**Product**
A build-it-yourself robot arm on tracks for our pin-and-beam construction system. A motorised claw picks things up, and the builder drives it by remote or phone.

**Who and why**
Older children and adult hobby builders. They want a set that does real work after the build and looks finished on the shelf.

**Market**
- 30,000 sets a year
- Middle-priced set

**What it must do**
- Drive at 0.12 m/s or more, and turn on the spot
- Pick up an object 60 mm tall that stands on the floor ahead of the tracks
- Carry 150 g and raise it to 400 mm or more above the floor, within 20 s
- Hold the load when the button is released
- Stay upright with 150 g at full reach
- Let the claw be turned at least 75° each way to suit the object; setting it by hand is acceptable
- Survive a button held at the end of any movement

**Size and mass**
- At rest: at most 450 mm long, 205 mm wide and 360 mm high
- At most 1.7 kg with battery

**Must fit our system**
- Hole and stud pitch 8 mm; pin hole 4.9 mm; cross axle 4.8 mm; stud 4.8 mm; plate 3.2 mm
- Our medium motor: 24 mm diameter, 48 mm long, 7.4 V, 300 rpm free, 0.1 N m at stall, 0.85 A at stall. It has a cross-axle socket and four pin holes in its face
- Our battery box: 32 x 72 x 32 mm, two pin holes in its top 64 mm apart, four motor outputs of 1.2 A each, receiver and charger inside

**Use**
- Indoors, dry, on hard level floors
- Built by hand without tools or glue
- Battery box removable without dismantling the robot

**Open**
Processes and suppliers.

# The design

**Four outputs for more than four movements**

The battery box runs four motors. Driving and turning on the spot take two, one for each track, and the claw takes the third. That leaves one for the whole lift, from the floor to 400 mm. The wrist is therefore set by hand.

A single elbow with a rigid arm doesn't lift far enough. With a 170 mm boom, 208 mm from the second joint to the grip, and 71° of elbow travel, it raises the grip about 325 mm, from 37 to 362. A parallel linkage that keeps the forearm at one angle gains only 123 mm.

So I gear the second joint to the first. A 40-tooth gear stands still on the column. Five idlers link it along the boom to a 24-tooth gear, and two 12-tooth pinions on that gear's shaft turn two 40-tooth disc gears. The ratio is 40/24 x 12/40 = 0.5, so the forearm swings 1.5° for each degree of elbow. The grip now travels from 37 to about 480 mm above the floor.

**Keeping the weight between the sprockets**

The sprockets stand 200 mm apart. I estimate the forearm with claw at 0.27 kg, the boom at 0.23 kg and the carrier at 0.9 kg. On an upright column at the same foot, full reach puts about 0.9 N m of payload and forearm ahead of the front sprocket. The carrier gives 0.9 kg x 9.81 x 0.1 m = 0.88 N m against it, so the robot tips.

Leaning the 160 mm column back 36.87° moves the elbow 96 mm rearward. The tipping moment falls to 0.5 N m, against 1.1 N m from carrier and boom. The angle is that of a 3-4-5 triangle, so three column holes on each side land on chassis holes. The battery sits low at the rear.

**What the elbow has to lift**

Because the forearm turns faster than the boom, its load counts 1.5 times. The worst case has the forearm set nearly level by hand:

- Payload: 1.47 N x (153 + 1.5 x 206) mm = 0.68 N m
- Forearm: 2.65 N x 0.30 m = 0.80 N m
- Boom: about 0.16 N m

That makes 1.64 N m, or about 1.8 with friction in the idlers.

The motor drives 8 to 24 teeth, a worm on a 24-tooth wheel, 12 to 24, and 24 to 40: 3 x 24 x 2 x 1.67 = 240 to 1. I reckon that dry friction leaves 17 %, so stall gives 0.1 x 240 x 0.17 = 4.1 N m, and half of that is the 2.0 N m I rate it at. Free speed is 7.5° a second. At 1.8 N m it falls to about 4.2, and 71° takes 17 s.

The worm's lead angle is 7°, which locks above a friction of about 0.12. Handbook values for dry nylon on acetal run from about 0.1 to 0.2, so the worm alone may not lock. Its thrust pads and the motor's own gears add some drag. A worm wheel directly on the elbow would take 2.5 N m / 12 mm = 208 N on its teeth. Two gear stages further back it takes 62 N.

**A held button**

The 24-tooth gear ahead of the worm is a slip clutch. Four springy acetal arms, 1.6 mm thick, press into 16 shallow notches in a nylon cup. It should slip near 0.16 N m, which is about 2.5 N m at the elbow.

At the top of travel, a lug on each of the two lift gears lands on the worm cap. Together they take 2.5 N m / 23.6 mm = 106 N.

At the bottom, an acetal finger on the red shaft lands on the wheel shaft's bush. Without it only the floor would stop the arm, and with the forearm clicked up the boom would run on until something touched. The clutch and at most 1.6 N m of arm and load put (2.5 + 1.6) N m x 24/40 = 2.5 N m on that shaft. This presses the finger on the bush with 2.5 N m / 16.5 mm = 150 N and bends it at about 33 MPa, half of what acetal bears. Its cross hole is the weaker spot. It grips only over its middle 5 mm, since both ends open with draft. Four ribs bear there, each 0.95 mm wide and 1.4 mm from the axis, so they press with 2.5 N m / (4 x 0.95 x 5 x 1.4) mm3 = 94 MPa. Acetal yields at about 65. Before release the hub has to grow into the place of the red bush beside it, no thicker there than that bush, and its hole has to grip over at least 10 mm. That halves the pressure to 47 MPa, and the hole then has to be tested for creep. Meshed one tooth off, the boom would stop 9° too high or too low, so the instructions show how finger and boom stand when the boom goes on.

**Six metal shafts**

At clutch slip each 12-tooth lift pinion carries 62 N. Its shaft has bearings 48 mm apart. That load, 16 mm from one bearing, would bend an acetal cross axle about 2 mm, too much for module 1 teeth to mesh properly. Aluminium bends 0.09 mm.

The worm shaft, wheel shaft, red shaft, boom pinion shaft, elbow axle and disc axle are therefore 6061-T6, sawn from drawn cross profile, tumbled and anodised. Their ribs have rounded corners because they run in plastic holes. A link on the wheel and red shafts keeps that pair in mesh.

**Idlers and the hand-set forearm**

A level forearm asks 1.47 x 0.208 + 2.65 x 0.10 = 0.57 N m of the disc joint. That puts 14 N on the train's teeth and 28 N on each idler's pin. The pins are solid acetal, held in two beams, and see about 12 MPa.

Two click springs hold the forearm to the disc gears, in steps of 9° from 27° down to 45° up. Their arms bend round the gear, so the forearm's weight pulls along them. I expect the pair to hold at least 0.75 N m, which has to be measured on aged springs too.

**Claw and wrist**

One worm on the forearm's axis turns three 24-tooth wheels, 120° apart, one for each finger. The thread reaches each wheel a third of a pitch later, so two wheels are moulded with their teeth offset by 5°.

At stall each finger gives about 0.2 N m, or 2.4 N at the grip 84 mm from its pivot. The worm keeps that grip if it locks, which is as open as on the lift. With friction of 0.3, three fingers hold 2.1 N against the payload's 1.47 N.

The hand snaps into a dish on a 60-tooth turntable. A pawl clicks every 6°, and stops at 90° each way keep the claw's lead from winding up.

**Tracks**

Two 48 mm motors end to end don't fit in the 88 mm between the rails. Each motor lies lengthwise and drives through a bevel pair and three spur gears, 3 to 1.

- Track speed: 10 links x 11.8 mm x 100 rpm = 0.196 m/s free, about 0.16 with sliding friction
- Turning on the spot: 0.3 x 15.2 N x 200 / (4 x 136) = 1.7 N of scrub a side, plus 1.9 N of runner friction
- Torque asked: 3.6 N x 19 mm = 0.07 N m, against 0.1 rated

Each track has 44 acetal links that snap together. Their lugs slide on ABS runners between the sprockets, so the weight doesn't push the lower run up. A guide between the lugs has 0.3 mm a side.

**Moulding the kit**

At 30,000 sets everything else that we make is injection moulded. Structure and covers are ABS. Pins, plain axles, bushes and most gears are acetal. The worms and the boom's idlers are nylon, because they run on acetal, and the 12-tooth spur pinions are glass-filled nylon.

Beams are cored from both faces to a 2.2 mm web, and crossing holes need slides. The 2.6 million links a year justify 16 cavities. Most covers are 1.4 mm shells on split pegs. The red struts, the hoses and the flexible rails are trim.

**Leads, building and service**

The track leads stay in the chassis, and the lift lead ends in the column. The claw lead runs on through the boom, with slack behind the gearbox for the lowered arm.

The builder starts with the left chassis side. The column follows, with its gearbox and cross shafts built aside and pushed in before the right flank closes over them. Then come the chassis middle, the right side, tracks, deck, boom, forearm and covers. The battery box hangs on two pins and pulls straight down.

**Check against the brief**

- Speed 0.12 m/s and turning on the spot: calculated as met; to be tested.
- 60 mm object on the floor: reach met, with the elbow 2° above its lowest so that the palm clears the object's top. The grip centre is then 47 mm up and 55 mm ahead of the tracks. Grip to be tested, since the tips are smooth plastic. Below a friction of about 0.2 the load slips, and the tips then need soft sleeves, which aren't in the model.
- 400 mm lift: met, about 480 mm.
- 150 g within 20 s: 17 s calculated; to be tested. The torque margin is only about 10 %.
- Holding without power: not shown; to be tested. If the arm sinks, the worm needs a smaller lead angle.
- Stability: met by calculation, 1.1 against 0.5 N m.
- Claw turned 75° each way: met, 90° by hand.
- Held button: not met yet, and to be tested. Clutch torque will vary with moisture and creep. The elbow has a stop at each end, where the clutch slips; the lower one's cross hole is overloaded until its hub and its grip are lengthened. Claw and tracks have no clutch and simply stall, at 0.85 A against the 1.2 A limit; motor heating is open. The claw has no stop of its own: whatever its fingers land on when fully open must be checked for the 0.6 N m of a stalled motor. A stalled motor makes 7.4 V x 0.85 A = 6.3 W of heat, so each motor must get a self-resetting thermal cut-out before release. The model doesn't have the cut-outs: a stall trial has to set the temperature at which they trip, and it has to be settled whether the system's motor can be changed to hold one.
- Size at rest: met, about 406 x 184 x 320 mm against 450 x 205 x 360.
- Mass: about 1.4 kg estimated; to be weighed.
- System fit: met in the dimensions, with 8 mm pitch, 4.9 mm pin holes, 4.8 mm axles and studs and 3.2 mm plates. The 0.02 mm grips need moulds that hold 0.01 mm.
- Building by hand: to be tested, the long pins above all.
- Battery removal: met. Only four plugs and two pins hold the box, and nothing lies under it.
- Remote or phone: left to the receiver in the system's battery box; that it takes both has to be confirmed.
- Middle price: not costed. Over a hundred moulds weigh on it. The set's cost has to be worked out, and the buyer asked which price counts as middle.

The guard plates beside the front sprockets clear the floor by only 1 mm, so this is no robot for carpet.

design.py (build123d, millimetres) builds the pieces and their assembly, and ends with product, the parts list, where each made piece names the folder of its shop programs. Part 1 of 4:

FILE: design.py
"""Tracked robot arm, built from the moulded elements of a pin-and-beam construction kit."""

import math
from collections import defaultdict, namedtuple
from contextlib import contextmanager
from functools import cache

from build123d import *


# The pin-and-beam standard. Its fits (0.1 of play, 0.02 of grip, pushed home by a finger) need precision tools that hold 0.01.
M = 8  # one module
BEAM_W, BEAM_T, THIN_T = 7.6, 7.8, 3.8
HOLE, CBORE, CBORE_DEEP = 4.9, 5.8, 0.85  # the counterbore leaves a rim that fills
PIN_D, PIN_BORE, PIN_COLLAR, PIN_SLOT, PIN_LONG = 4.92, 2.9, 5.6, 1.1, 7.8
LIP = 0.2  # a snap lip stands so far over the hole, on the back of each leg
BEAD = 0.1  # of a long pin; it is lower, since the legs under it are held at both ends
HOLE_GRIP, POST_D, POST_GRIP = 2.0, 4.99, 1.8  # a fairing's peg is split, and its legs press with a band near their tips
AXLE_D, AXLE_RIB, CROSS_D, CROSS_RIB, CROSS_GRIP = 4.8, 1.85, 4.78, 1.83, 2.5
RIB_ROUND = 0.5  # on the ribs of the drive axles
BUSH_WAIST = 3.3
STUD_D, STUD_H, STUD_LEAD, SOCKET_DEEP = 4.8, 1.7, 0.2, 2.0
NIP = 0.015  # a wall, tube or pin under a brick stands so far into the stud that it touches
PLATE, BRICK = 3.2, 9.6
PLAY = 0.1  # every outside face stands this far inside its grid line
WALL, DRAFT = 1.2, 0.6
SKIN, SKIN_DRAFT, EDGE_R, INSIDE_R, STEP = 1.4, 1.5, 0.9, 0.7, 0.7  # of the fairings
SHUT_DRAFT = 3.5  # round a window, where steel shuts on steel
BAR_HOLE = 3.2  # takes the system's standard bar
BOSS_R, POCKET_W, POCKET_DEEP = 3.85, 5.4, 2.8
SLOPE, HOLE_SLOPE = math.tan(math.radians(DRAFT)), math.tan(math.radians(2 * DRAFT))

# Gears, module 1
PRESSURE_ANGLE, ADDENDUM, DEDENDUM, ROOT_ROUND, BACKLASH = 20, 0.8, 1.25, 0.3, 0.1
GEAR_W, GEAR_WEB = 6.0, 1.8
IDLER_BORE, IDLER_JOURNAL, IDLER_HEAD, IDLER_HEAD_T = 5.7, 5.6, 7, 1
WORM_TIP, WORM_ROOT, WORM_THREAD, WORM_LONG, WORM_CENTRES = 4.85, 3.0, 1.35, 15.8, 16
BEVEL_PINION, BEVEL_WHEEL, BEVEL_FACE, BEVEL_HEEL = 12, 20, 0.7, 1.8
BEVEL_BACK = 2.5 * M + CBORE_DEEP - THIN_T  # the pinion's hub, from the apex; behind it a half bush takes the thrust to the frame's notch

# The lift's slip clutch: four arms of the hub lie in shallow notches of the gear, and ride over at about 0.16 N m
CLUTCH_SHIFT = 0.3  # profile shift: out on the motor's pinion, in on the clutch gear
CLUTCH_R, NOTCHES, NOTCH_DEEP, NOTCH_FLANK = 8.9, 16, 0.4, 20
CLUTCH_HUB_R, CLUTCH_FLOOR, ARM_R, ARM_T, ARM_W, ARM_NOSE_R, ARM_PRESS = 3.5, 1.2, 7.5, 1.6, 5.3, 1, 0.2

# Tracks
AXLE_X, AXLE_Z, TRACK_Y, TRACK_W = 100, 24, 68, 38
SPROCKET_TEETH, STRAIGHT_LINKS = 10, 17
TOOTH_ANGLE, TRACK_LINKS = 360 / SPROCKET_TEETH, 2 * STRAIGHT_LINKS + SPROCKET_TEETH
LEAD_LINK, MOVES_PER_LINK = STRAIGHT_LINKS + 2, 4  # the lead link lies in the middle of the front sprocket
LINK_PITCH = 2 * AXLE_X / STRAIGHT_LINKS
LINK_LONG = LINK_PITCH - 0.6
SPROCKET_R = LINK_PITCH / 2 / math.sin(math.pi / SPROCKET_TEETH)
SPROCKET_TIP = SPROCKET_R + 1
LINK_UNDER, LINK_OVER, LINK_CLEAT = 2.2, 3.8, AXLE_Z - SPROCKET_R  # heights over the hinge
HINGE_R, HINGE_PLAY, HOOK_R, HOOK_Y, HOOK_W = 1.3, 0.05, 2.5, 3.5, 3
LUG_IN, LUG_W = HOOK_Y + HOOK_W / 2 + PLAY, 2.2  # the lugs stand close beside the next link's hooks
LUG_FOOT, LUG_LEAD = 2.4, 0.6  # the flat that a lug slides on, and the lead-in on its inner face
GUIDE_W, GUIDE_H = 2 * LUG_IN - 0.6, 2.4  # the runner's guide and the sprocket's drum, between the lugs
RUNNER_LONG, RUNNER_T, RUNNER_RAMP, RUNNER_PINS = 156, 1.5, 10, (-28, -12, 12, 28)
RUNNER_FACE = 1.5 * M + PLAY + RUNNER_T  # from the line of the axles
LUG_DEEP = SPROCKET_R - RUNNER_FACE
GUARD_CLEAR = 1  # over the floor

# Carrier
DECK_Z, RAIL_Y, PANEL_Y = 56, 48, 80
COUNTERSHAFT_X, IDLER_X, DRIVE_Y = 44, 68, 24
BATTERY_AT, BATTERY_SIZE = (-84, 0, 28), (32, 72, 32)
SOCKET_YS = (24, 8, -8, -24)
MOTOR_D, MOTOR_LONG, CORE_D = 23.8, 48, 1.3

# Column: x out of its front, z up along it; it leans as a 3-4-5 triangle
COLUMN_FOOT, COLUMN_LEAN, COLUMN_LONG = (28, 0, DECK_Z), math.degrees(math.atan2(3, 4)), 160
WHEEL_SHAFT = (-8, 128)
RED_CENTRES, RED_RISE = (12 + 24) / 2, math.radians(5)
RED_SHAFT = (WHEEL_SHAFT[0] + RED_CENTRES * math.cos(RED_RISE), WHEEL_SHAFT[1] + RED_CENTRES * math.sin(RED_RISE))
WORM_X = WHEEL_SHAFT[0] - WORM_CENTRES
LIFT_MOTOR_X = WORM_X + (24 + 8) / 2
CLUTCH_Z, TIE_Z, CAP_Z = 96, 112, 144
BRIDGE_XS, CAP_XS = (-32, -16), (-32, -24)  # where the gearbox is pinned to the flanks
THRUST_R, THRUST_PAD = 3.4, 0.35
LIFT_YS, TRAIN_Y = (-16, 8), 16
STOP_ANGLE, STOP_R, STOP_FLANK = 17 * 360 / 40, 2, 18  # the lift gears' stop lug: the tooth that it stands on, its round tip and its flanks
LOW_STOP_HUB, LOW_STOP_LONG, LOW_STOP_FACE, LOW_STOP_W = 6, 18, 4, 4.4  # the lower stop's finger: its flat lies so far beside the shaft's axis, and it fits between the flanges of a bush
ARCH_AT, ARCH_R, FENDER_EYE = (7.6, 112), 48.6, (-32, 56)
HOSE_ENDS = (((-24, 128), (-32, 64)), ((-32, 128), (-48, 64)))

# Boom: x along it from the elbow
BOOM_ANGLE, BOOM_LONG = 38, 170
IDLERS = {32: 24, 56: 24, 80: 24, 104: 24, 124: 16}  # place and teeth; all but the first
KNOB_X, PINION_X = min(IDLERS), 144
VISOR, VISOR_HINGE, RIDGE, TAIL, COWL_Z = (168, 32), (140, 28), (54, 42), (-54, 25.8), 22
VISOR_STUDS = [(-10, s * 7, 1.5) for s in (1, -1)]  # under its roof
RAIL_FOOT, BOW_Y = (132, -24), 32
HOSE_D, CLIP_BORE = 3.2, 3.3
ROOF_LUGS = (80, 96)

# Forearm: x along it from the disc joint
FOREARM_ANGLE, FOREARM_OFFSET, FOREARM_ROLL = -38, 8, 147
CLICK_PINS = ((24, -24), (24, -16))
CLICK_ANGLE = 2.5 * 360 / 40  # the click spring's nose lies in the third gap of the disc gear
CLICK_T, CLICK_TIP, CLICK_PRESS, CLICK_ROOT = 2.8, 0.5, 0.15, (22.6, -11.5)
CLICK_FLANK = 30  # of its nose, from the radius
RING_R, RING_X, HALF_RING_X, POST_ANGLES = 40, 40, 60, (36, 54)
RING_END = math.degrees(math.asin(M / 2 / RING_R))  # a quarter's last hole lies half a module from its end
TURNTABLE_TEETH, TURNTABLE_WEB, SPIGOT_LONG = 60, 2.0, M + PLAY / 2
SPIGOT_R, SPIGOT_T, SPIGOT_FINGERS, SPIGOT_HALF, BARB = 13.4, 1.2, 6, 17, 0.6
PAWL_R, PAWL_W, PAWL_T, PAWL_NOSE_R, PAWL_NOSE_Z, PAWL_TOP = 31.3, 6, 1.1, 2, 8.5, 11.7
ROLL_LUG, ROLL_LUG_HALF = 120, 5  # the turntable's stop lug, in degrees
HUB_XS, FINGER_X, GRIP_X, RIB_R = (76, 172), 124, 208, 30
FINGER_ANGLE, FINGER_BEND, FINGER_KNEE, FINGER_END = 27, math.degrees(math.atan2(4, 3)), 64, 24
THUMB_ANGLE, THUMB_BEND = FINGER_ANGLE - 5, 45

# Ranges, from the pose as drawn. The disc joint is geared to the elbow: together they swing the forearm through 106 degrees.
ELBOW_RANGE, FINGER_RANGE = (-22, 49), (-2, 92)  # the elbow's ends
DISC_RATIO = 40 / 24 * 12 / 40
TILT_RANGE, ROLL_RANGE = (-27, 45), (-90, 90)  # set by hand: the forearm on the disc gears, a tooth at a time, and the hand on its turntable

X, Y, Z = Vector(1, 0, 0), Vector(0, 1, 0), Vector(0, 0, 1)
ON_BASE = (Align.CENTER, Align.CENTER, Align.MIN)

# The links' frames, in the pose as drawn. In WRIST, z runs along the forearm's axis.
COLUMN = Pos(COLUMN_FOOT) * Rot(0, -COLUMN_LEAN, 0)
BOOM = Pos((COLUMN * Pos(0, 0, COLUMN_LONG)).position) * Rot(0, -BOOM_ANGLE, 0)
FOREARM = Pos((BOOM * Pos(BOOM_LONG, 0, 0)).position) * Rot(0, -FOREARM_ANGLE, 0)
WRIST = FOREARM * Plane((0, 0, FOREARM_OFFSET), x_dir=Y, z_dir=X).location


# ---------------------------------------------------------------- Features that all elements share

# A place where two elements meet. Female: hole, side hole (open to +z only), journal, cross, socket. Male: pin, peg, axle, stud.
Port = namedtuple("Port", "kind place long")


def at(point, z=Z, x=None, turn=0):
    """A place at a point, with its z and x along the given ways, then turned about its z."""
    x = x or (X if abs(z.X) < 0.5 else Y)
    return Plane(Vector(point), x_dir=x, z_dir=z).location * Rot(0, 0, turn)


def polar(r, angle):
    return r * math.cos(math.radians(angle)), r * math.sin(math.radians(angle))


def done(builder, ports):
    part = builder.part
    part.ports = ports
    return part


def turned(profile):
    """A solid of revolution about z, from (radius, z) corners."""
    with BuildPart() as body:
        with BuildSketch(Plane.XZ):
            Polygon(*profile, align=None)
        revolve(axis=Axis.Z)
    return body.part


@cache
def cross_section(d, rib):
    with BuildSketch() as section:
        Rectangle(d + 1, rib)
        Rectangle(rib, d + 1)
        Circle(d / 2, mode=Mode.INTERSECT)
    return section.sketch


@cache
def hole_tool(kind, long):
    """The room of a standard pin hole (4.9, counterbored), plain journal, bar hole or cross hole, about its middle."""
    end, seat = long / 2 + 0.3, long / 2 - CBORE_DEEP
    mouth = [(CBORE / 2, seat), (CBORE / 2 + 3 * HOLE_SLOPE, end), (0, end)]
    if kind == "hole":
        half = [(HOLE / 2, min(HOLE_GRIP, seat - 0.5)), (HOLE / 2 + seat * HOLE_SLOPE, seat), *mouth]
        return turned([*half, *[(r, -z) for r, z in reversed(half)]])
    if kind == "journal":
        half = [(HOLE / 2, HOLE_GRIP + 1), (HOLE / 2 + 0.1, end), (0, end)]
        return turned([*half, *[(r, -z) for r, z in reversed(half)]])
    if kind == "bar hole":
        return turned([(0, -long / 2), (BAR_HOLE / 2, -long / 2), (BAR_HOLE / 2 + long * HOLE_SLOPE, end), (0, end)])
    if kind == "side hole":
        return turned([(0, -long / 2), (HOLE / 2, -long / 2), (HOLE / 2 + (seat + long / 2) * SLOPE, seat), *mouth])
    grip = min(CROSS_GRIP, end - 1)
    opened = (end - grip) * HOLE_SLOPE
    with BuildPart() as lead_in:
        for turn in (0, 90):
            with BuildSketch(Plane.XY.offset(end)):
                Rectangle(M, CROSS_RIB + 2 * opened, rotation=turn)
            extrude(amount=grip - end, taper=2 * DRAFT)
        add(turned([(0, grip), (CROSS_D / 2, grip), (CROSS_D / 2 + opened, end), (0, end)]), mode=Mode.INTERSECT)
    with BuildPart() as tool:
        floor = long / 2 if kind == "blind cross" else grip
        extrude(cross_section(CROSS_D, CROSS_RIB).moved(Pos(0, 0, -floor)), amount=floor + grip)
        add([lead_in.part.moved(Rot(turn, 0, 0)) for turn in ((0,) if kind == "blind cross" else (0, 180))])
    return tool.part


def holes(kind, places, long=BEAM_T):
    """Cuts holes of one kind in the piece in hand."""
    if places:
        add([hole_tool(kind, long).moved(place) for place in places], mode=Mode.SUBTRACT)
    return [Port(kind, place, long) for place in places]


def pin_end(root=0.0, way=1):
    """Corners of a standard pin's end: shank, snap lip with a ramp that lets go, and lead-in, one module long from root."""
    corners = [(PIN_D / 2, 7.1), (PIN_D / 2 + LIP, 7.25), (PIN_D / 2 + LIP, 7.45), (HOLE / 2 - 0.1, PIN_LONG)]
    return [(r, root + way * z) for r, z in corners]


@cache
def slit(wide, long, lip=LIP):
    """Splits a pin into legs at +y and -y, and pares their lips to the hole's own round, so that they pass when each leg gives by its lip."""
    with BuildPart() as tool:
        with BuildSketch():
            Rectangle(M, M)
            SlotCenterToCenter(2 * lip, HOLE, rotation=90, mode=Mode.SUBTRACT)
            Rectangle(M, wide)
        extrude(amount=long / 2, both=True)
    return tool.part


@cache
def peg_shape(root):
    """A split snap peg along z, whose shoulder lies at z = 0 and whose root reaches back into its piece."""
    with BuildPart() as peg:
        add(turned([(0, -root), (PIN_D / 2, -root), *pin_end(), (0, PIN_LONG)]))
        add(slit(PIN_SLOT + 0.2, M).moved(Pos(0, 0, 2 + M / 2) * Rot(0, 0, 90)), mode=Mode.SUBTRACT)
    return peg.part


def pegs(places, root=1.0):
    add([peg_shape(root).moved(place) for place in places])
    return [Port("pin", place * Pos(0, 0, M / 2), M) for place in places]


def posts(points, stand=0.0, room=None):
    """Adds hollow, split friction pegs, whose shoulders lie stand below z = 0. In a shell, their bores rise to the roof of its room."""
    waist, tip, grip, root = -stand - M / 2, 0.4 - stand - PIN_LONG, POST_D / 2, 1
    low, high = waist - HOLE_GRIP, waist + HOLE_GRIP
    peg = turned([(0, tip), (grip - 0.2, tip), (grip, low), (grip, low + POST_GRIP), (HOLE / 2 - 0.03, waist + 0.3), (HOLE / 2, high),
                  (HOLE / 2 + (root - high) * 2 * HOLE_SLOPE, root), (0, root)])
    with BuildPart(mode=Mode.PRIVATE) as core:
        with BuildSketch(Plane.XY.offset(tip)):
            Rectangle(PIN_SLOT + 0.2, PIN_COLLAR + 0.4)
        extrude(amount=-stand - 0.4 - tip, taper=DRAFT)
        add(turned([(0, tip), (1.38, tip), (1.23, root / 2), (0, root / 2)]))
    add([peg.moved(Pos(point)) for point in points])
    add([core.part.moved(Pos(point)) for point in points], mode=Mode.SUBTRACT)
    if room:
        bore = turned([(0, -1), (1.2, -1), (0.7, 3 * M), (0, 3 * M)])
        add([solid for point in points for solid in room.intersect(bore.moved(Pos(point))).solids()], mode=Mode.SUBTRACT)


def post_boss(high):
    return turned([(0, -1), (2.9, -1), (2.9 + high * 1.5 * HOLE_SLOPE, high), (0, high)])


def post_ports(points, stand=0.0):
    return [Port("peg", at((x, y, -stand - M / 2), -Z), M) for x, y in points]


def stud_end(foot):
    """Corners of a standard stud, with its lead-in."""
    return [(STUD_D / 2, foot + STUD_H - STUD_LEAD), (STUD_D / 2 - STUD_LEAD, foot + STUD_H)]


def studs(points):
    stud = turned([(0, 0), (STUD_D / 2, 0), *stud_end(0), (0, STUD_H)])
    add([stud.moved(Pos(point)) for point in points])
    return [Port("stud", Pos(point) * Pos(0, 0, 1), 2) for point in points]


def socket_ports(points):
    return [Port("socket", Pos(point) * Pos(0, 0, 1), 2) for point in points]


def sector(inner, outer, start, end):
    """A piece of a ring about the origin, between two angles."""
    with BuildSketch() as piece:
        Circle(outer)
        Circle(inner, mode=Mode.SUBTRACT)
        Polygon((0, 0), *[polar(2 * outer, a) for a in (start, (start + end) / 2, end)], align=None, mode=Mode.INTERSECT)
    return piece.sketch


def drafted(sketch, thick=BEAM_T, draft=DRAFT):
    """A sketch thickened to both sides of the parting plane, with draft."""
    extrude(sketch, amount=thick / 2, both=True, taper=draft)


def core_out(sketch, thick=BEAM_T, deep=POCKET_DEEP):
    """Pockets from both faces, which leave a web in the middle."""
    pockets = extrude(sketch, amount=deep, taper=3 * DRAFT, mode=Mode.PRIVATE).moved(Pos(0, 0, -thick / 2))
    add([pockets, mirror(pockets, Plane.XY, mode=Mode.PRIVATE)], mode=Mode.SUBTRACT)


def grid(nx, ny, z=0.0):
    return [((i - (nx - 1) / 2) * M, (j - (ny - 1) / 2) * M, z) for i in range(nx) for j in range(ny)]


# ---------------------------------------------------------------- Beams, frames and panels


def bar(pattern, thick=BEAM_T, centres=None):
    """A beam with its first hole at the origin. o: pin hole along z, +: cross hole along z, -: pin hole along y."""
    centres = centres or [Vector(i * M, 0) for i in range(len(pattern))]
    spans = [(a, b, Pos(a) * Rot(0, 0, math.degrees(math.atan2((b - a).Y, (b - a).X)))) for a, b in zip(centres, centres[1:])]
    with BuildPart() as beam:
        with BuildSketch(mode=Mode.PRIVATE) as outline:
            for a, b, span in spans:
                with Locations(span * Pos((b - a).length / 2, 0)):
                    SlotCenterToCenter((b - a).length, BEAM_T if "-" in pattern else BEAM_W)
        drafted(outline.sketch, thick)
        with BuildSketch(mode=Mode.PRIVATE) as pockets:
            for (a, b, span), pair in zip(spans, zip(pattern, pattern[1:])):
                start, end = (3 if pair[0] == "-" else 0), (b - a).length - (3 if pair[1] == "-" else 0)
                with Locations(span * Pos((start + end) / 2, 0)):
                    Rectangle(end - start, POCKET_W)
            with Locations(*[c for c, sign in zip(centres, pattern) if sign != "-"]):
                Circle(BOSS_R, mode=Mode.SUBTRACT)
        core_out(pockets.sketch, thick, POCKET_DEEP - (BEAM_T - thick) / 2)
        places = [span for a, b, span in spans] + [spans[-1][2] * Pos((centres[-1] - centres[-2]).length, 0)]
        ports = holes("hole", [p for p, sign in zip(places, pattern) if sign == "o"], thick)
        ports += holes("hole", [p * at((0, 0, 0), Y) for p, sign in zip(places, pattern) if sign == "-"])
        ports += holes("cross", [p for p, sign in zip(places, pattern) if sign == "+"], thick)
    return done(beam, ports)


def crossed(n):
    return bar(("o-" * n)[:n])


def frame(n):
    """An open frame, 5 modules wide and n long: face holes and side holes take turns, and each end has three side holes."""
    end, side = (n - 1) * M / 2, 2 * M
    sides = [at((x, s * side, 0), Y * s) for x in range(-int(end) + M, int(end), 2 * M) for s in (1, -1)]
    sides += [at((s * end, y, 0), X * s) for y in (-M, 0, M) for s in (1, -1)]
    with BuildPart() as ring:
        with BuildSketch(mode=Mode.PRIVATE) as outline:
            RectangleRounded(2 * end + BEAM_T, 2 * side + BEAM_T, BEAM_W / 2)
        drafted(outline.sketch)
        with BuildSketch(mode=Mode.PRIVATE) as window:  # notched for the lips of the pins
            Rectangle(2 * end - BEAM_T + 2 * CBORE_DEEP, 3 * M - 1.6)
            Rectangle(2 * end - BEAM_T, 2 * side - BEAM_T)
            with GridLocations(2 * M, M, (n - 1) // 2, 1):
                Rectangle(CBORE + 0.2, 2 * side - BEAM_T + 2 * CBORE_DEEP)
        extrude(window.sketch, amount=M / 2, both=True, taper=-DRAFT, mode=Mode.SUBTRACT)
        ports = holes("hole", [Pos(x, s * side) for x in range(-int(end), int(end) + 1, 2 * M) for s in (1, -1)])
        ports += holes("side hole", sides)
    return done(ring, ports)


def flat_panel(nx, ny):
    """A flat panel, smooth on +z and hollow below, with a face hole near each corner and side holes all round."""
    long, wide = nx * M - 2 * PLAY, ny * M - 2 * PLAY
    end, side = (nx - 1) * M // 2, (ny - 1) * M // 2
    face_x, lip_x = end - M, end - M / 2 + PLAY + CBORE_DEEP
    with BuildPart() as panel:
        with BuildSketch(mode=Mode.PRIVATE) as outline:
            RectangleRounded(long, wide, 0.6)
        drafted(outline.sketch)
        with BuildSketch(Plane.XY.offset(-BEAM_T / 2)):
            Rectangle(2 * lip_x, 2 * side - M + 2 * PLAY + 2 * CBORE_DEEP)
            with Locations((lip_x - 0.7, 0), (0.7 - lip_x, 0)):
                Rectangle(1.4, wide - 2)
            with GridLocations(2 * face_x, 2 * side, 2, 2):
                Rectangle(BEAM_W, BEAM_T, mode=Mode.SUBTRACT)
        extrude(amount=BEAM_T - WALL, taper=DRAFT, mode=Mode.SUBTRACT)
        with BuildSketch(Plane.XY.offset(-BEAM_T / 2)):
            with GridLocations(2 * M, 2 * side, (nx - 5) // 2, 2):
                Rectangle(M - 0.4, 3.6)
        extrude(amount=BEAM_T - WALL, taper=2 * DRAFT, mode=Mode.SUBTRACT)
        with BuildSketch(Plane.XY.offset(BEAM_T / 2)):
            RectangleRounded((nx - 2) * M, (ny - 2) * M, 1)
        extrude(amount=-0.1, mode=Mode.SUBTRACT)
        ports = holes("hole", [Pos(s * face_x, y) for s in (1, -1) for y in (side, -side)])
        ports += holes("side hole", [at((x, s * side, 0), Y * s) for x in range(M - face_x, face_x, 2 * M) for s in (1, -1)])
        ports += holes("side hole", [at((s * end, y, 0), X * s) for y in range(-side, side + 1, M) for s in (1, -1)])
    return done(panel, ports)


def webbed(outline, hole_places, cross_places=(), peg_places=(), solid=None):
    """A flat element of any outline, one module thick: a rim, a web and a boss round each hole."""
    with BuildPart() as plate:
        drafted(outline, draft=2 * DRAFT)
        with BuildSketch(mode=Mode.PRIVATE) as pockets:
            add(offset(outline, amount=-WALL, mode=Mode.PRIVATE))
            with Locations(*hole_places, *cross_places):
                Circle(BOSS_R + 0.2, mode=Mode.SUBTRACT)
            if solid:
                add(solid, mode=Mode.SUBTRACT)
        core_out(Sketch([face for face in pockets.sketch.faces() if face.area > 4]))
        ports = holes("hole", list(hole_places)) + holes("cross", list(cross_places))
        if peg_places:
            ports += pegs(peg_places)
    return done(plate, ports)


def rounded(corners, radius):
    with BuildSketch() as outline:
        Polygon(*corners, align=None)
        fillet(outline.vertices(), radius)
    return outline.sketch


def bent_beam(bend):
    """The origin is the finger's pivot, three modules behind its first hole."""
    knee = Vector(FINGER_KNEE, 0)
    centres = [Vector(x, 0) for x in range(3 * M, FINGER_KNEE + 1, M)]
    centres += [knee + Vector(*polar(r, -bend)) for r in range(M, FINGER_END + 1, M)]
    return bar("+o+oo+oo+", centres=centres)


@cache
def make_finger():
    return bent_beam(FINGER_BEND)


@cache
def make_thumb():
    return bent_beam(THUMB_BEND)


@cache
def make_shaft_block():
    """Bears the red shaft on the column's front, in a hump; two pins hold it."""
    along, out = RED_SHAFT[1] - WHEEL_SHAFT[1], RED_SHAFT[0] - M
    with BuildPart() as block:
        with BuildSketch(mode=Mode.PRIVATE) as outline:
            SlotCenterToCenter(2 * M, BEAM_T)
        extrude(outline.sketch, amount=M, taper=DRAFT)
        with BuildSketch(Plane.XZ):
            Rectangle(4 * M, BEAM_T)
            with Locations((along, out)):
                Circle(BEAM_W / 2)
        extrude(amount=M, both=True, mode=Mode.INTERSECT)
        extrude(outline.sketch, amount=-BEAM_T / 2, taper=DRAFT)
        with BuildSketch(mode=Mode.PRIVATE) as pocket:
            with Locations((-M, 0)):
                Rectangle(M + along - BOSS_R, POCKET_W, align=(Align.MIN, Align.CENTER))
                Circle(BOSS_R, mode=Mode.SUBTRACT)
        core_out(pocket.sketch)
        ports = holes("hole", [Pos(-M, 0), Pos(M, 0)]) + holes("journal", [at((along, 0, out), Y)])
    return done(block, ports)


@cache
def make_shaft_link():
    """Rides on the wheel shaft and the red shaft, and keeps their gears in mesh."""
    return bar("oo", centres=[Vector(0, 0), Vector(RED_CENTRES, 0)])


@cache
def make_gear_beam():
    """Bears the idlers, the pinion shaft and the disc axle, on each side of the boom. Drawn in the boom's x."""
    xs = [*range(KNOB_X, 15 * M, M), max(IDLERS), PINION_X - M, PINION_X, (PINION_X + BOOM_LONG) / 2, BOOM_LONG]
    return bar("o" * len(xs), centres=[Vector(x, 0) for x in xs])


def bearing_plate(front, side_xs, journal_xs, pin_points=()):
    """A plate of the lift's gearbox, pinned between the column's flanks, with a thrust pad for the worm on +z. Drawn in the column's x and y."""
    back, side, window = min(side_xs) - M / 2 - 0.4, 2.5 * M - PLAY, (CBORE + 0.2, M / 2)
    lips = [(x, s * (1.5 * M + PLAY + CBORE_DEEP - window[1] / 2)) for x in side_xs for s in (1, -1)]
    with BuildSketch() as solid:
        with Locations(*[(x, math.copysign(2 * M, y)) for x, y in lips]):
            Rectangle(window[0] + 2 * WALL, 2 * M + 0.5)
        with Locations(*[(x, 0) for x in journal_xs]):
            Circle(BOSS_R + 0.2)
        with Locations((WORM_X, 0)):
            Rectangle(1.6, 2 * side)
    outline = rounded([(back, -side), (front, -side), (front, side), (back, side)], 1.3)
    body = webbed(outline, [Pos(point) for point in pin_points], solid=solid.sketch)
    with BuildPart() as plate:
        add(body)
        with BuildSketch(mode=Mode.PRIVATE) as windows:  # for the lips of the pins
            with Locations(*lips):
                Rectangle(*window)
        extrude(windows.sketch, amount=M / 2, both=True, taper=-DRAFT, mode=Mode.SUBTRACT)
        with Locations((WORM_X, 0, 0)):
            Cylinder(THRUST_R, BEAM_T / 2 + THRUST_PAD, align=ON_BASE)
        ports = holes("journal", [Pos(x, 0) for x in journal_xs], BEAM_T + 2 * THRUST_PAD)
        ports += holes("side hole", [at((x, s * 2 * M, 0), Y * s) for x in side_xs for s in (1, -1)])
    return done(plate, body.ports + ports)


@cache
def make_gear_bridge():
    """One on each side of the clutch: they bear the worm's shaft and the motor's, and the motor hangs on the lower."""
    return bearing_plate(LIFT_MOTOR_X + BEAM_T / 2, BRIDGE_XS, (WORM_X, LIFT_MOTOR_X), [(LIFT_MOTOR_X, y) for y in (-M, M)])


@cache
def make_worm_cap():
    return bearing_plate(WORM_X + M / 2 + 0.4, CAP_XS, (WORM_X,))


@cache
def make_boom_head():
    """Ends the boom, between its two gear beams. The disc axle passes through the origin."""
    root, pinion, foot = PINION_X - M - BOOM_LONG, PINION_X - BOOM_LONG, RAIL_FOOT[0] - BOOM_LONG
    edge = 1.5 * M - PLAY
    outline = rounded([(foot - 5, -edge), (root + 4, -edge), (5, -7), (5, edge), (foot - 5, edge)], 1.5)
    places = [Pos(root, y) for y in (-M, 0, M)] + [Pos(pinion, 0), Pos(0, 0)]
    return webbed(outline, places, peg_places=[at((0, 1.5 * M, 0), Y), at((foot, -1.5 * M, 0), -Y)])


@cache
def make_wrist_cheek():
    """Carries the forearm, and turns on the disc axle at the origin. A pin of the disc gear runs in its slot, which ends the tilt."""
    front, top, low = RING_X - M / 2, FOREARM_OFFSET + 2 * M, FOREARM_OFFSET - 2 * M
    x, foot = CLICK_PINS[0]
    tail = [(-5, -7), (0, -12), (x - 10, -14), (x - 4, foot - 4), (x + BEAM_T / 2, foot - 4), (x + BEAM_T / 2, low - 4)]
    notch = [(front - PLAY, low + 5), (front - 2.5, low + M), (front - 2.5, top - M), (front - PLAY, top - 5)]  # for the turntable's barbs
    outline = rounded([*tail, (front - PLAY, low - 4), *notch, (front - PLAY, top + 4), (front - 5, top + 4), (11, 12), (3, 12), (-5, 4)], 1.5)
    slack = math.degrees((HOLE - AXLE_D) / 2 / M)
    way = CenterArc((0, 0), M, slack - TILT_RANGE[1], TILT_RANGE[1] - TILT_RANGE[0] - 2 * slack, mode=Mode.PRIVATE)
    with BuildSketch() as solid:
        SlotArc(way, HOLE + 2 * WALL)
        Circle(BOSS_R + 1)
        with Locations((x, foot)):
            Rectangle(1.5 * M, M)
    body = webbed(outline, [Pos(0, 0), *[Pos(point) for point in CLICK_PINS]], peg_places=[at((front, y, 0), X) for y in (top, low)], solid=solid.sketch)
    with BuildPart() as cheek:
        add(body)
        with BuildSketch(mode=Mode.PRIVATE) as slot:
            SlotArc(way, HOLE)
        extrude(slot.sketch, amount=M / 2, both=True, taper=-DRAFT, mode=Mode.SUBTRACT)
    return done(cheek, body.ports)


@cache
def make_click_spring():
    """Pinned to a cheek; its nose lies between two teeth of the disc gear. The pair lets the forearm click on at about 1 N m.

    The arm bends round the gear, so that the forearm's weight pulls along it, and nearly through its pins.
    """
    mouth, half_gap = tooth_gap(40)
    slope = math.tan(math.radians(CLICK_FLANK))
    point, middle = mouth - half_gap / slope - CLICK_PRESS, CLICK_ROOT[0]
    half = slope * (middle - CLICK_T / 2 - point)
    with BuildPart() as spring:
        with BuildSketch(mode=Mode.PRIVATE) as nose:
            Polygon((point, 0), (middle - CLICK_T / 2, -half), (middle, -half), (middle, half), (middle - CLICK_T / 2, half), align=None)
            fillet(nose.vertices().sort_by(Axis.X)[0], CLICK_TIP)
        with BuildSketch(mode=Mode.PRIVATE) as arm:
            add(sector(middle - CLICK_T / 2, middle + CLICK_T / 2, 0, CLICK_ANGLE + 180 / 40))
            add(nose.sketch.moved(Rot(0, 0, CLICK_ANGLE)))
            with Locations((middle, 0)):
                Rectangle(CLICK_T, -CLICK_PINS[1][1], align=(Align.CENTER, Align.MAX))
        extrude(arm.sketch, amount=BEAM_W / 2, both=True)
        with BuildSketch(mode=Mode.PRIVATE) as foot:
            with Locations((Vector(CLICK_PINS[0]) + Vector(CLICK_PINS[1])) / 2):
                SlotCenterToCenter(M, BEAM_T, rotation=90)
        drafted(foot.sketch)
        ports = holes("hole", [Pos(pin) for pin in CLICK_PINS])
    return done(spring, ports)


@cache
def make_forearm_hub():
    """Joins the three frames of the forearm, and carries a rib on each of its pegs."""
    reach = RIB_R - M / 2
    with BuildSketch() as outline:
        Circle(22)
        with PolarLocations(reach - PLAY - 3, 3, 60):
            Rectangle(6, BEAM_W)
    places = [Rot(0, 0, a) * Pos(WORM_CENTRES, y) for a in (0, 120, 240) for y in (-M, M)] + [Pos(0, y) for y in (-M, 0, M)]
    return webbed(outline.sketch, places, peg_places=[Rot(0, 0, a) * at((reach, 0, 0), X) for a in (60, 180, 300)])


@cache
def make_palm():
    with BuildSketch() as outline:
        Circle(1.5 * M - PLAY)
    return webbed(outline.sketch, [Pos(0, y) for y in (-M, 0, M)])


@cache
def make_ring_quarter():
    """A quarter of a wrist ring, about the origin."""
    with BuildSketch() as outline:
        Circle(RING_R + BEAM_T / 2)
        Circle(RING_R - BEAM_T / 2, mode=Mode.SUBTRACT)
        with Locations((PLAY, PLAY)):
            Rectangle(2 * RING_R, 2 * RING_R, align=Align.MIN, mode=Mode.INTERSECT)
    return webbed(outline.sketch, [], [Pos(polar(RING_R, a)) for a in (RING_END, *POST_ANGLES, 90 - RING_END)])


def pawl_window():
    """Under the nose of the wrist's pawl. It narrows upward on all four sides."""
    with BuildPart() as window:
        for z, draft, shut in ((0, 0, PAWL_NOSE_Z * math.tan(math.radians(SHUT_DRAFT))), (PAWL_NOSE_Z, PAWL_NOSE_Z * SLOPE, 0)):
            with BuildSketch(Plane.XY.offset(z)):
                with Locations((0, draft - PAWL_R)):
                    Rectangle(2 * (PAWL_NOSE_R + PLAY + shut), 1.5 + shut - draft, align=(Align.CENTER, Align.MIN))
        loft(ruled=True)
    return window.part


@cache
def make_wrist_base():
    """The fixed half of the wrist's turntable: a dish inside the first ring, which a lug on each side carries. A pawl clicks in the turntable's teeth."""
    rim, web, bore, collar_r = RING_R - M / 2 - PLAY, 2.0, SPIGOT_R + PLAY, SPIGOT_R + 1.5
    cheeks = [Pos(2 * M * i, 2 * M * j, M / 2) for i in (1, -1) for j in (1, -1)]
    lugs = [Pos(*polar(RING_R, q + a), -M / 2) for q in (0, 180) for a in (-RING_END, RING_END)]
    lean = lambda high: high * HOLE_SLOPE
    mouth, half_gap = tooth_gap(TURNTABLE_TEETH)
    with BuildPart() as base:
        with BuildSketch(Plane.XZ) as section:
            Polygon((bore, PLAY), (rim, PLAY), (rim - lean(6), 6), (rim - 1.7, 6), (rim - 1.7 - lean(4), web),
                    (27.2 + lean(M), web), (27.2, M), (25.9, M), (25.9 - lean(M), web),  # the ring that the turntable slides on
                    (collar_r + lean(2.5), web), (collar_r, 4.5), (bore + 0.4, 4.5), (bore + lean(2.5), 2.5), align=None)
            fillet(section.vertices().filter_by(lambda corner: abs(corner.Y - web) < 0.01 and corner.X > 2.5 * M), INSIDE_R)
        revolve(axis=Axis.Z)
        boss = turned([(0, PLAY), (4.2, PLAY), (4.2 - lean(M), M - PLAY), (0, M - PLAY)])
        add([boss.moved(Pos(place.position.X, place.position.Y)) for place in cheeks])
        for end, way in zip(ROLL_RANGE, (-1, 1)):  # the stops of the roll
            face = FOREARM_ROLL + ROLL_LUG + end + way * ROLL_LUG_HALF
            extrude(sector(collar_r - 0.6, collar_r + 2.4, *sorted((face, face + way * 10))).moved(Pos(0, 0, web)), amount=5.5, taper=DRAFT)
        with BuildSketch(Plane.XY.offset(web)):
            with Locations((0, -PAWL_R - PAWL_T / 2)):
                Rectangle(PAWL_W, PAWL_T)
        extrude(amount=PAWL_TOP - web, taper=DRAFT)
        with BuildSketch(Plane.XY.offset(PAWL_NOSE_Z)):
            with Locations((0, PLAY - mouth - math.sqrt(PAWL_NOSE_R**2 - half_gap**2))):
                Circle(PAWL_NOSE_R)
            Rectangle(M, 2 * PAWL_R + PAWL_T, mode=Mode.INTERSECT)
        extrude(amount=PAWL_TOP - PAWL_NOSE_Z)
        with BuildSketch(Plane.XY.offset(web)):  # a pad under the nose
            with Locations((0, -PAWL_R)):
                Rectangle(2 * PAWL_NOSE_R, 0.6)
        extrude(amount=PAWL_NOSE_Z - web)
        add(pawl_window(), mode=Mode.SUBTRACT)
        with BuildSketch(Plane.XY.offset(PLAY)):
            with PolarLocations(RING_R - 1.4, 2):
                RectangleRounded(10, 16, 3)
        extrude(amount=-M, taper=2 * DRAFT)
        with BuildSketch(Plane.XY.offset(PLAY - M)):
            with PolarLocations(RING_R - 4.3, 2):
                Rectangle(1.8, 11)
        extrude(amount=6, taper=2 * DRAFT, mode=Mode.SUBTRACT)
        add(turned([(rim, -PLAY), (rim + 12, -PLAY), (rim + 12, 1), (rim, 1)]), mode=Mode.SUBTRACT)
        ports = holes("hole", cheeks) + holes("cross", lugs)
    return done(base, ports)


def spigot_slices(profile):
    """A turned shape, cut to the width of the turntable's fingers, which narrow toward their tips."""
    with BuildPart() as slices:
        with BuildSketch(Plane.XY.offset(THIN_T)):
            with PolarLocations(0, SPIGOT_FINGERS):
                Polygon(*[polar(r, side * SPIGOT_HALF) for r, side in ((M, 1), (M, -1), (2.5 * M, -1), (2.5 * M, 1))], align=None)
        extrude(amount=-2 * M, taper=SHUT_DRAFT)
        add(turned(profile).moved(Rot(0, 0, 180 / SPIGOT_FINGERS)), mode=Mode.INTERSECT)
    return slices.part


def spigot_windows(inner=SPIGOT_R):
    """The room over the turntable's barbs, from their catch up through the plate."""
    top, outer = TURNTABLE_WEB + 0.1, SPIGOT_R + BARB + 0.3
    lean, shut = ((top + SPIGOT_LONG) * math.tan(math.radians(draft)) for draft in (DRAFT, SHUT_DRAFT))
    return spigot_slices([(inner - lean, top), (inner, -SPIGOT_LONG), (outer, -SPIGOT_LONG), (outer + shut, top)])


def drafted_peg():
    """A split snap peg that stands along the pull of its mould; it tapers like the side hole of a frame."""
    shank = lambda z: (PIN_D / 2 + (7.1 - z) * SLOPE, z)
    with BuildPart() as peg:
        add(turned([(0, -PLAY), (PIN_COLLAR / 2, -PLAY), shank(CBORE_DEEP), *pin_end(), (0, PIN_LONG)]))
        with BuildSketch(Plane.XY.offset(2)):
            Rectangle(PIN_SLOT + 0.1, M)
        extrude(amount=M, taper=-DRAFT, mode=Mode.SUBTRACT)
        add(slit(PIN_SLOT, 1).moved(Pos(0, 0, 7.5) * Rot(0, 0, 90)), mode=Mode.SUBTRACT)
    return peg.part


@cache
def make_turntable():
    """The turning half: a toothed plate with six pegs for the hand's frames. Six barbed fingers snap into the base."""
    bore, barb, catch, tip = SPIGOT_R - SPIGOT_T, SPIGOT_R + BARB, -SPIGOT_LONG, -SPIGOT_LONG - 2
    rim, shoulder = TURNTABLE_TEETH / 2 - DEDENDUM - WALL, M / 2 - PLAY
    feet = [Rot(0, 0, a) * Pos(WORM_CENTRES, y, 0) for a in (0, 120, 240) for y in (-M, M)]
    with BuildPart() as table:
        extrude(gear_outline(TURNTABLE_TEETH), amount=THIN_T)
        add(turned([(0, TURNTABLE_WEB), (rim, TURNTABLE_WEB), (rim + 0.1, M), (0, M)]), mode=Mode.SUBTRACT)
        add([turned([(0, 0), (3.3, 0), (3.2, THIN_T), (0, THIN_T)]).moved(foot) for foot in feet])
        add(spigot_slices([(bore - 1, 1), (barb, 1), (barb, catch - 0.5), (SPIGOT_R - 0.2, tip), (bore - 1, tip)]))
        add(turned([(0, tip), (bore, tip), (bore - (M - tip) * SLOPE, M), (0, M)]).moved(Rot(0, 0, 180 / SPIGOT_FINGERS)), mode=Mode.SUBTRACT)
        add(spigot_windows(), mode=Mode.SUBTRACT)
        extrude(sector(SPIGOT_R + 1.8, SPIGOT_R + 4.5, ROLL_LUG - ROLL_LUG_HALF, ROLL_LUG + ROLL_LUG_HALF), amount=-5.5, taper=DRAFT)
        add([drafted_peg().moved(foot * Pos(0, 0, shoulder)) for foot in feet])
        add([turned([(0, 0), (PIN_BORE / 2, 0), (PIN_BORE / 2 - 0.1, M / 2), (0, M / 2)]).moved(foot) for foot in feet], mode=Mode.SUBTRACT)
    return done(table, [Port("pin", foot * Pos(0, 0, shoulder + M / 2), M) for foot in feet])


# ---------------------------------------------------------------- Pins, axles, bushes and connectors


def bore_at(z):
    """The radius of a pin's bore, which opens toward both ends."""
    return PIN_BORE / 2 + abs(z) * SLOPE


def hollow_pin(corners, slots):
    """A split pin from the corners of its outside, listed upward; slots: (middle, length) of each slit, and its lip if that is lower."""
    with BuildPart() as pin:
        low, high = corners[0][1], corners[-1][1]
        waist = [(bore_at(0), 0)] if high > 0 else []
        add(turned([(bore_at(low), low), *corners, (bore_at(high), high), *waist]))
        add([slit(PIN_SLOT, *sizes).moved(Pos(0, 0, middle)) for middle, *sizes in slots], mode=Mode.SUBTRACT)
    return pin.part


def collar(z, low=-0.8, high=0.8):
    return [(PIN_D / 2, z + low), (PIN_COLLAR / 2, z + low), (PIN_COLLAR / 2, z + high), (PIN_D / 2, z + high)]


def axle_piece(start, end):
    """A length of standard cross axle along z, with lead-ins."""
    with BuildPart() as rod:
        extrude(cross_section(AXLE_D, AXLE_RIB).moved(Pos(0, 0, start)), amount=end - start)
        add(turned([(0, start), (1.9, start), (2.9, start + 1), (2.9, end - 1), (1.9, end), (0, end)]), mode=Mode.INTERSECT)
    return rod.part


@cache
def make_pin():
    with BuildPart() as pin:
        add(hollow_pin([*pin_end(0, -1)[::-1], *collar(0), *pin_end()], [(-6, 7), (6, 7)]))
    return done(pin, [Port("pin", Pos(), 2 * M)])


@cache
def make_long_pin():
    """Three modules long; the collar lies toward -z, and a bead, ramped both ways, catches the middle beam."""
    bead = [(PIN_D / 2, 3.0), (PIN_D / 2 + BEAD, 3.6), (PIN_D / 2 + BEAD, 4.3), (PIN_D / 2, 4.9)]
    with BuildPart() as pin:
        add(hollow_pin([*pin_end(-M / 2, -1)[::-1], *collar(-M / 2), *bead, *pin_end(M / 2)], [(-10, 7), (2, 9, BEAD), (11, 7)]))
    return done(pin, [Port("pin", Pos(), 3 * M)])


def stud_pin(stand):
    """Half a pin toward -z, and a stud on a collar that stands so high."""
    neck = stand - 0.05
    with BuildPart() as pin:
        add(hollow_pin([*pin_end(0, -1)[::-1], *collar(0, high=neck)[:3], (STUD_D / 2, neck), *stud_end(stand)], [(-6, 7)]))
    return done(pin, [Port("pin", Pos(0, 0, -M / 2), M), Port("stud", Pos(0, 0, stand + 1), 2)])


@cache
def make_stud_pin():
    return stud_pin(0)


@cache
def make_stud_post():
    return stud_pin(M)


@cache
def make_axle_pin():
    """A pin toward -z and a cross axle toward +z."""
    with BuildPart() as pin:
        add(hollow_pin([*pin_end(0, -1)[::-1], *collar(0, high=0)[:3]], [(-6, 7)]))
        with Locations((0, 0, -2)):
            Cylinder(bore_at(M), 2, align=ON_BASE)
        add(axle_piece(-1, M - 2 * PLAY))
    return done(pin, [Port("pin", Pos(0, 0, -M / 2), M), Port("axle", Pos(0, 0, M / 2), M)])


@cache
def make_idler_pin():
    """A solid pin, pressed into one beam below z = 0 and snapped into the next but one. Above, an idler runs on its journal, under the head."""
    seat, top = PLAY - CBORE_DEEP - 0.15, M - PLAY - IDLER_HEAD_T
    with BuildPart() as pin:
        add(turned([(0, -2 * M), (PIN_D / 2, -2 * M), (PIN_D / 2, seat), (IDLER_JOURNAL / 2, seat), (IDLER_JOURNAL / 2, top),
                    (IDLER_HEAD / 2, top), (IDLER_HEAD / 2, top + IDLER_HEAD_T), (0, top + IDLER_HEAD_T)]))
        ports = pegs([at((0, 0, -2 * M), -Z)])
    return done(pin, [*ports, Port("peg", at((0, 0, -M / 2), -Z), M)])


def axle(n):
    with BuildPart() as rod:
        add(axle_piece(PLAY - n * M / 2, n * M / 2 - PLAY))
    return done(rod, [Port("axle", Pos(), n * M)])


@cache
def drive_section():
    """The standard cross, with round corners on its ribs, which run in plastic."""
    with BuildSketch() as section:
        add(cross_section(AXLE_D, AXLE_RIB))
        fillet([corner for corner in section.vertices() if Vector(corner).length > AXLE_RIB], RIB_ROUND)
    return section.sketch


def drive_axle(n):
    """Cut from drawn aluminium profile, for the shafts of the arm's drive, where acetal would bend out of mesh."""
    with BuildPart() as rod:
        extrude(drive_section(), amount=n * M / 2 - PLAY, both=True)
    return done(rod, [Port("axle", Pos(), n * M)])


@cache
def make_stop_axle():
    """Three modules long, with a flat head toward +z."""
    with BuildPart() as rod:
        add(axle_piece(PLAY - 1.5 * M, 1.5 * M + 0.9))
        with Locations((0, 0, 1.5 * M - PLAY)):
            Cylinder(PIN_COLLAR / 2, 1.0, align=ON_BASE)
    return done(rod, [Port("axle", Pos(), 3 * M)])

def sleeve(long, waist=None, slot=None, outer=BEAM_W / 2):
    """A round piece on a cross axle; with a waist it is a bush, with a flange at each end. slot: the length of the slit through it."""
    end = long / 2
    half = [(waist, end - 1.2), (outer, end - 1.0), (outer, end)] if waist else [(outer, end - 0.3), (outer - 0.3, end)]
    with BuildPart() as bush:
        add(turned([(0, end), (0, -end), *[(r, -z) for r, z in reversed(half)], *half]))
        if slot:
            Box(M, PIN_SLOT, slot, mode=Mode.SUBTRACT)
        ports = holes("cross", [Pos()], long)
    return done(bush, ports)


@cache
def make_cross_block():
    """A pin hole along z at the origin, and a cross hole along y one module on."""
    with BuildPart() as block:
        with BuildSketch(mode=Mode.PRIVATE) as outline:
            Circle(BEAM_W / 2)
            Rectangle(1.5 * M, BEAM_W, align=(Align.MIN, Align.CENTER))
        drafted(outline.sketch)
        with BuildSketch(Plane.XZ):
            with Locations((M, 0)):
                Circle(BEAM_T / 2)
                Rectangle(2 * M, BEAM_T, align=(Align.MAX, Align.CENTER))
        extrude(amount=M, both=True, mode=Mode.INTERSECT)
        ports = holes("hole", [Pos()]) + holes("cross", [at((M, 0, 0), Y)])
    return done(block, ports)


def eye_connector(kind):
    """An eye along z at the origin, on a barrel with a cross socket toward +x."""
    with BuildPart() as connector:
        with BuildSketch(mode=Mode.PRIVATE) as eye:
            Circle(BEAM_W / 2)
        drafted(eye.sketch)
        with BuildSketch(Plane.YZ):
            Circle(3.5)
        extrude(amount=1.5 * M - PLAY)
        ports = holes(kind, [Pos()]) + holes("blind cross", [at((M, 0, 0), X)])
    return done(connector, ports)


@cache
def make_eye_pin():
    """A cross hole along z at the origin, on a snap peg toward +x."""
    with BuildPart() as pin:
        with BuildSketch(mode=Mode.PRIVATE) as head:
            Circle(3.5)
            Rectangle(M / 2 - PLAY, 6, align=(Align.MIN, Align.CENTER))
        drafted(head.sketch, BEAM_W)
        ports = holes("cross", [Pos()]) + pegs([at((M / 2, 0, 0), X)])
    return done(pin, ports)


@cache
def make_finger_strut():
    """A trim link: an eye on a cross axle, a round bar and an open clip."""
    reach = 17
    with BuildPart() as strut:
        with BuildSketch(mode=Mode.PRIVATE) as ends:
            Circle(3.3)
            with Locations((reach, 0)):
                Circle(2.9)
                Circle(1.5, mode=Mode.SUBTRACT)
                Rectangle(4, 2.4, align=(Align.MIN, Align.CENTER), mode=Mode.SUBTRACT)
        extrude(ends.sketch, amount=THIN_T / 2, both=True)
        with BuildSketch(Plane.YZ.offset(2.8)):
            Circle(1.5)
        extrude(amount=reach - 5)
        ports = holes("cross", [Pos()], THIN_T)
    return done(strut, ports)


@cache
def make_hose_clip():
    with BuildPart() as clip:
        half = [(2.6, 0.5), (3.3, 0.8), (3.3, 1.9), (CLIP_BORE / 2, 1.9)]
        add(turned([*[(r, -z) for r, z in reversed(half)], *half]))
    return done(clip, [])


# ---------------------------------------------------------------- Gears, sprockets and links


def tooth_flank(teeth, shift=0.0):
    """(radius, half angle) points: the bottom of the round root, the foot of the flank, and three on the involute."""
    pitch_r, angle = teeth / 2, math.radians(PRESSURE_ANGLE)
    base_r, root_r, tip_r = pitch_r * math.cos(angle), pitch_r + shift - DEDENDUM, pitch_r + shift + ADDENDUM
    involute = lambda a: math.tan(a) - a
    thick = (math.pi - BACKLASH) / 2 + 2 * shift * math.tan(angle)
    half = lambda r: thick / teeth + involute(angle) - involute(math.acos(min(1, base_r / r)))
    low = max(base_r, root_r + ROOT_ROUND + 0.15)
    return [(root_r, math.pi / teeth), (root_r + ROOT_ROUND, half(low)), *[(r, half(r)) for r in (low, (low + tip_r) / 2, tip_r)]]


def tooth_gap(teeth):
    """Between two tips: how far their corners lie from the centre, along the gap, and half its width."""
    tip_r, half = tooth_flank(teeth)[-1]
    return polar(tip_r, 180 / teeth - math.degrees(half))


def toothed(teeth, flank):
    """A wheel's outline, with a tooth on +x."""
    point = lambda r, a: (r * math.cos(a), r * math.sin(a))
    with BuildSketch() as wheel:
        with BuildLine():
            for i in range(teeth):
                middle, step = 2 * math.pi * i / teeth, 2 * math.pi / teeth
                before, after = [[point(r, middle + side * a) for r, a in flank[1:]] for side in (-1, 1)]
                for corners in (before, after):
                    Line(*corners[:2])
                    ThreePointArc(*corners[1:])
                Line(before[-1], after[-1])
                ThreePointArc(after[0], point(flank[0][0], middle + step / 2), point(flank[1][0], middle + step - flank[1][1]))
        make_face()
    return wheel.sketch


@cache
def gear_outline(teeth, shift=0.0):
    return toothed(teeth, tooth_flank(teeth, shift))


def gear(teeth, hole_points=(), centre="cross", lead=0, wide=GEAR_W, shift=0.0):
    """A spur gear with a hub one module long. lead turns the teeth against the cross hole; an idler has a plain bore."""
    with BuildPart() as wheel:
        extrude(gear_outline(teeth, shift).moved(Rot(0, 0, lead)), amount=wide / 2, both=True)
        if teeth >= 20:
            with BuildSketch(mode=Mode.PRIVATE) as recess:
                Circle(teeth / 2 - DEDENDUM - WALL)
            core_out(recess.sketch, wide, (wide - GEAR_WEB) / 2)
        with BuildSketch(mode=Mode.PRIVATE) as bosses:
            with Locations((0, 0), *hole_points):
                Circle(min(BEAM_W / 2, teeth / 2 + shift - DEDENDUM + 0.15))
            if centre == "bore":
                Circle(IDLER_BORE / 2 + 1.8)
        drafted(bosses.sketch, draft=2 * DRAFT)
        ports = holes("hole", [Pos(point) for point in hole_points])
        if centre == "bore":
            mouth, sunk, seat = IDLER_BORE / 2 + M / 2 * HOLE_SLOPE, IDLER_HEAD / 2 + 0.15, IDLER_HEAD_T + 0.2 - BEAM_T / 2
            add(turned([(0, -M / 2), (sunk + 0.05, -M / 2), (sunk, seat), (mouth, seat), (IDLER_BORE / 2, 0), (mouth, M / 2), (0, M / 2)]), mode=Mode.SUBTRACT)
        else:
            ports += holes(centre, [Pos()])
    return done(wheel, ports)


@cache
def make_clutch_gear():
    """A cup with 24 teeth, which runs on the clutch hub. The hub's arms lie in its notches."""
    half = math.degrees(NOTCH_DEEP / math.tan(math.radians(NOTCH_FLANK)) / CLUTCH_R)
    notch = ((CLUTCH_R, -half), (CLUTCH_R + NOTCH_DEEP, 0), (CLUTCH_R, half))
    with BuildPart() as cup:
        extrude(gear_outline(24, -CLUTCH_SHIFT).moved(Pos(0, 0, GEAR_W / 2)), amount=-GEAR_W / 2 - BEAM_W / 2)
        with BuildSketch(Plane.XY.offset(CLUTCH_FLOOR - BEAM_W / 2)):
            Polygon(*[polar(r, (k + 0.5) * 360 / NOTCHES + a) for k in range(NOTCHES) for r, a in notch], align=None)
        extrude(amount=M, mode=Mode.SUBTRACT)
        Cylinder(CLUTCH_HUB_R + PLAY, M, mode=Mode.SUBTRACT)
    return done(cup, [])


@cache
def make_clutch_hub():
    """Two spokes, and from each a springy arm either way, so that it slips alike in both directions."""
    nose = 180 / NOTCHES
    nose_at = CLUTCH_R + NOTCH_DEEP - ARM_NOSE_R / math.cos(math.radians(NOTCH_FLANK)) + ARM_PRESS
    with BuildPart() as hub:
        with BuildSketch(Plane.XY.offset(CLUTCH_FLOOR + 0.2 - BEAM_W / 2)):
            Rectangle(2, 2 * ARM_R)
            for side in (0, 180):
                add(sector(ARM_R - ARM_T / 2, ARM_R + ARM_T / 2, side + nose, side + 180 - nose))
                with Locations(polar(nose_at, side + nose), polar(nose_at, side - nose)):
                    Circle(ARM_NOSE_R)
        extrude(amount=ARM_W)
        Cylinder(CLUTCH_HUB_R, BEAM_T)
        ports = holes("cross", [Pos()])
    return done(hub, ports)


@cache
def make_lift_gear():
    """A gear of 40 teeth with a cored lug, whose tip lands on the worm cap when the boom is right up. Drawn in the boom's x and z."""
    body, flank = gear(40, GEAR_40_HOLES, "hole"), math.radians(STOP_FLANK)
    dip = math.radians(STOP_ANGLE + BOOM_ANGLE + ELBOW_RANGE[1] - COLUMN_LEAN - 180)
    point = (COLUMN_LONG - CAP_Z - BEAM_T / 2 - STOP_R) / math.sin(dip) + STOP_R / math.sin(flank)
    foot = 40 / 2 - DEDENDUM - WALL
    half = (point - foot) * math.tan(flank)
    with BuildPart() as wheel:
        add(body)
        with BuildSketch(mode=Mode.PRIVATE) as lug:
            Polygon((foot, -half), (point, 0), (foot, half), align=None)
            fillet(lug.vertices().sort_by(Axis.X)[-1], STOP_R)
        extrude(lug.sketch.moved(Rot(0, 0, STOP_ANGLE)), amount=GEAR_W / 2, both=True)
        pocket = offset(lug.sketch, amount=-WALL, mode=Mode.PRIVATE)
        core_out(pocket.moved(Rot(0, 0, STOP_ANGLE)), GEAR_W, (GEAR_W - GEAR_WEB) / 2)
    return done(wheel, body.ports)


@cache
def make_shaft_stop():
    """Keyed to the red shaft; the flat of its finger lands on the wheel shaft's bush when the boom is right down."""
    dip = math.degrees(math.asin((LOW_STOP_FACE + BUSH_WAIST) / RED_CENTRES))
    turn = 180 + math.degrees(RED_RISE) - dip + ELBOW_RANGE[0] * 40 / 24 - RED_TURN
    with BuildPart() as stop:
        with BuildSketch(mode=Mode.PRIVATE) as hub:
            Circle(LOW_STOP_HUB)
        drafted(hub.sketch, draft=2 * DRAFT)
        with BuildSketch(mode=Mode.PRIVATE) as arm:
            Polygon((0, -5), (LOW_STOP_LONG, -2), (LOW_STOP_LONG, LOW_STOP_FACE), (0, LOW_STOP_FACE), align=None)
            fillet(arm.vertices().sort_by(Axis.X)[-2:], 1)
        extrude(arm.sketch.moved(Rot(0, 0, turn)), amount=LOW_STOP_W / 2, both=True)
        ports = holes("cross", [Pos()])
    return done(stop, ports)


def bevel_gear(teeth, mate, back):
    """A straight bevel gear with its apex at the origin and its body toward -z, as far as back."""
    pitch_r, depth = teeth / 2, mate / 2
    cone = math.atan2(pitch_r, depth)
    virtual = teeth / math.cos(cone)
    flank = []
    for r, a in tooth_flank(virtual):  # from the back cone into the plane of the pitch circle
        radius, below = pitch_r + (r - virtual / 2) * math.cos(cone), depth - (r - virtual / 2) * math.sin(cone)
        flank.append((radius * depth / below, a * r / radius))
    outline, heel, tip = toothed(teeth, flank), depth + BEVEL_HEEL, pitch_r + ADDENDUM * math.cos(cone)
    with BuildPart() as wheel:
        loft([scale(outline, z / depth, mode=Mode.PRIVATE).moved(Pos(0, 0, -z)) for z in (BEVEL_FACE * depth, heel)], ruled=True)
        add(turned([(0, 0), (tip - heel * SLOPE, 0), (tip, -heel), (0, -heel)]), mode=Mode.INTERSECT)
        add(turned([(0, -heel), (BEAM_W / 2, -heel), (BEAM_W / 2 - 0.1, -back), (0, -back)]))
        long = back - BEVEL_FACE * depth
        ports = holes("cross", [Pos(0, 0, long / 2 - back)], long)
    return done(wheel, ports)


@cache
def make_worm():
    """One start, right-handed; a groove crosses +x at z = 0."""
    lead, flare = math.pi, math.tan(math.radians(PRESSURE_ANGLE))
    half = lambda r: (lead - WORM_THREAD) / 2 + (r - 4) * flare
    with BuildPart() as turn:
        with BuildSketch(Plane.XZ):
            Polygon(*[(r, side * half(r)) for r, side in ((WORM_ROOT, -1), (WORM_TIP + 0.2, -1), (WORM_TIP + 0.2, 1), (WORM_ROOT, 1))], align=None)
        sweep(path=Edge.make_helix(lead, lead, 4), is_frenet=True)
    with BuildPart() as worm:
        Cylinder(WORM_TIP, WORM_LONG, rotation=(0, 0, 45))
        for k in range(-4, 3):
            add(turn.part.moved(Pos(0, 0, k * lead)), mode=Mode.SUBTRACT)
        ports = holes("cross", [Pos()], WORM_LONG)
    return done(worm, ports)


@cache
def make_sprocket():
    """Its notches take the hinge bars of the links, and the lugs run beside its drum, which narrows to lead them on."""
    drum, wide, notch = SPROCKET_R - HOOK_R - 0.25, 2 * M - 2 * PLAY, HINGE_R + 0.2
    ring = [polar(9.5, a) for a in range(30, 360, 60)]
    with BuildPart() as wheel:
        with BuildSketch():
            Circle(SPROCKET_TIP)
            with PolarLocations(SPROCKET_R, SPROCKET_TEETH, 90):
                Circle(notch, mode=Mode.SUBTRACT)
                Polygon((0, -notch), (3, -2 * notch), (3, 2 * notch), (0, notch), align=None, mode=Mode.SUBTRACT)
        extrude(amount=HOOK_Y - HOOK_W / 2 - 0.5, both=True)
        half = [(drum, 0), (drum - 0.1, GUIDE_W / 2 - LUG_LEAD), (drum - 1, GUIDE_W / 2), (0, GUIDE_W / 2)]
        add(turned([*half, *[(r, -z) for r, z in reversed(half[1:])]]))
        add(turned([(0, -wide / 2), (BEAM_W / 2, -wide / 2), (4.1, 0), (BEAM_W / 2, wide / 2), (0, wide / 2)]))
        for side in (1, -1):
            add(turned([(4.2, side), (drum - 2, side), (drum - 1.8, side * M), (BEAM_W / 2 + 0.1, side * M)]), mode=Mode.SUBTRACT)
        with BuildSketch(mode=Mode.PRIVATE) as bosses:
            with Locations(*ring):
                Circle(BEAM_W / 2 + 0.1)
        drafted(bosses.sketch, draft=3 * DRAFT)
        ports = holes("cross", [Pos()], wide) + holes("hole", [Pos(point) for point in ring])
    return done(wheel, ports)
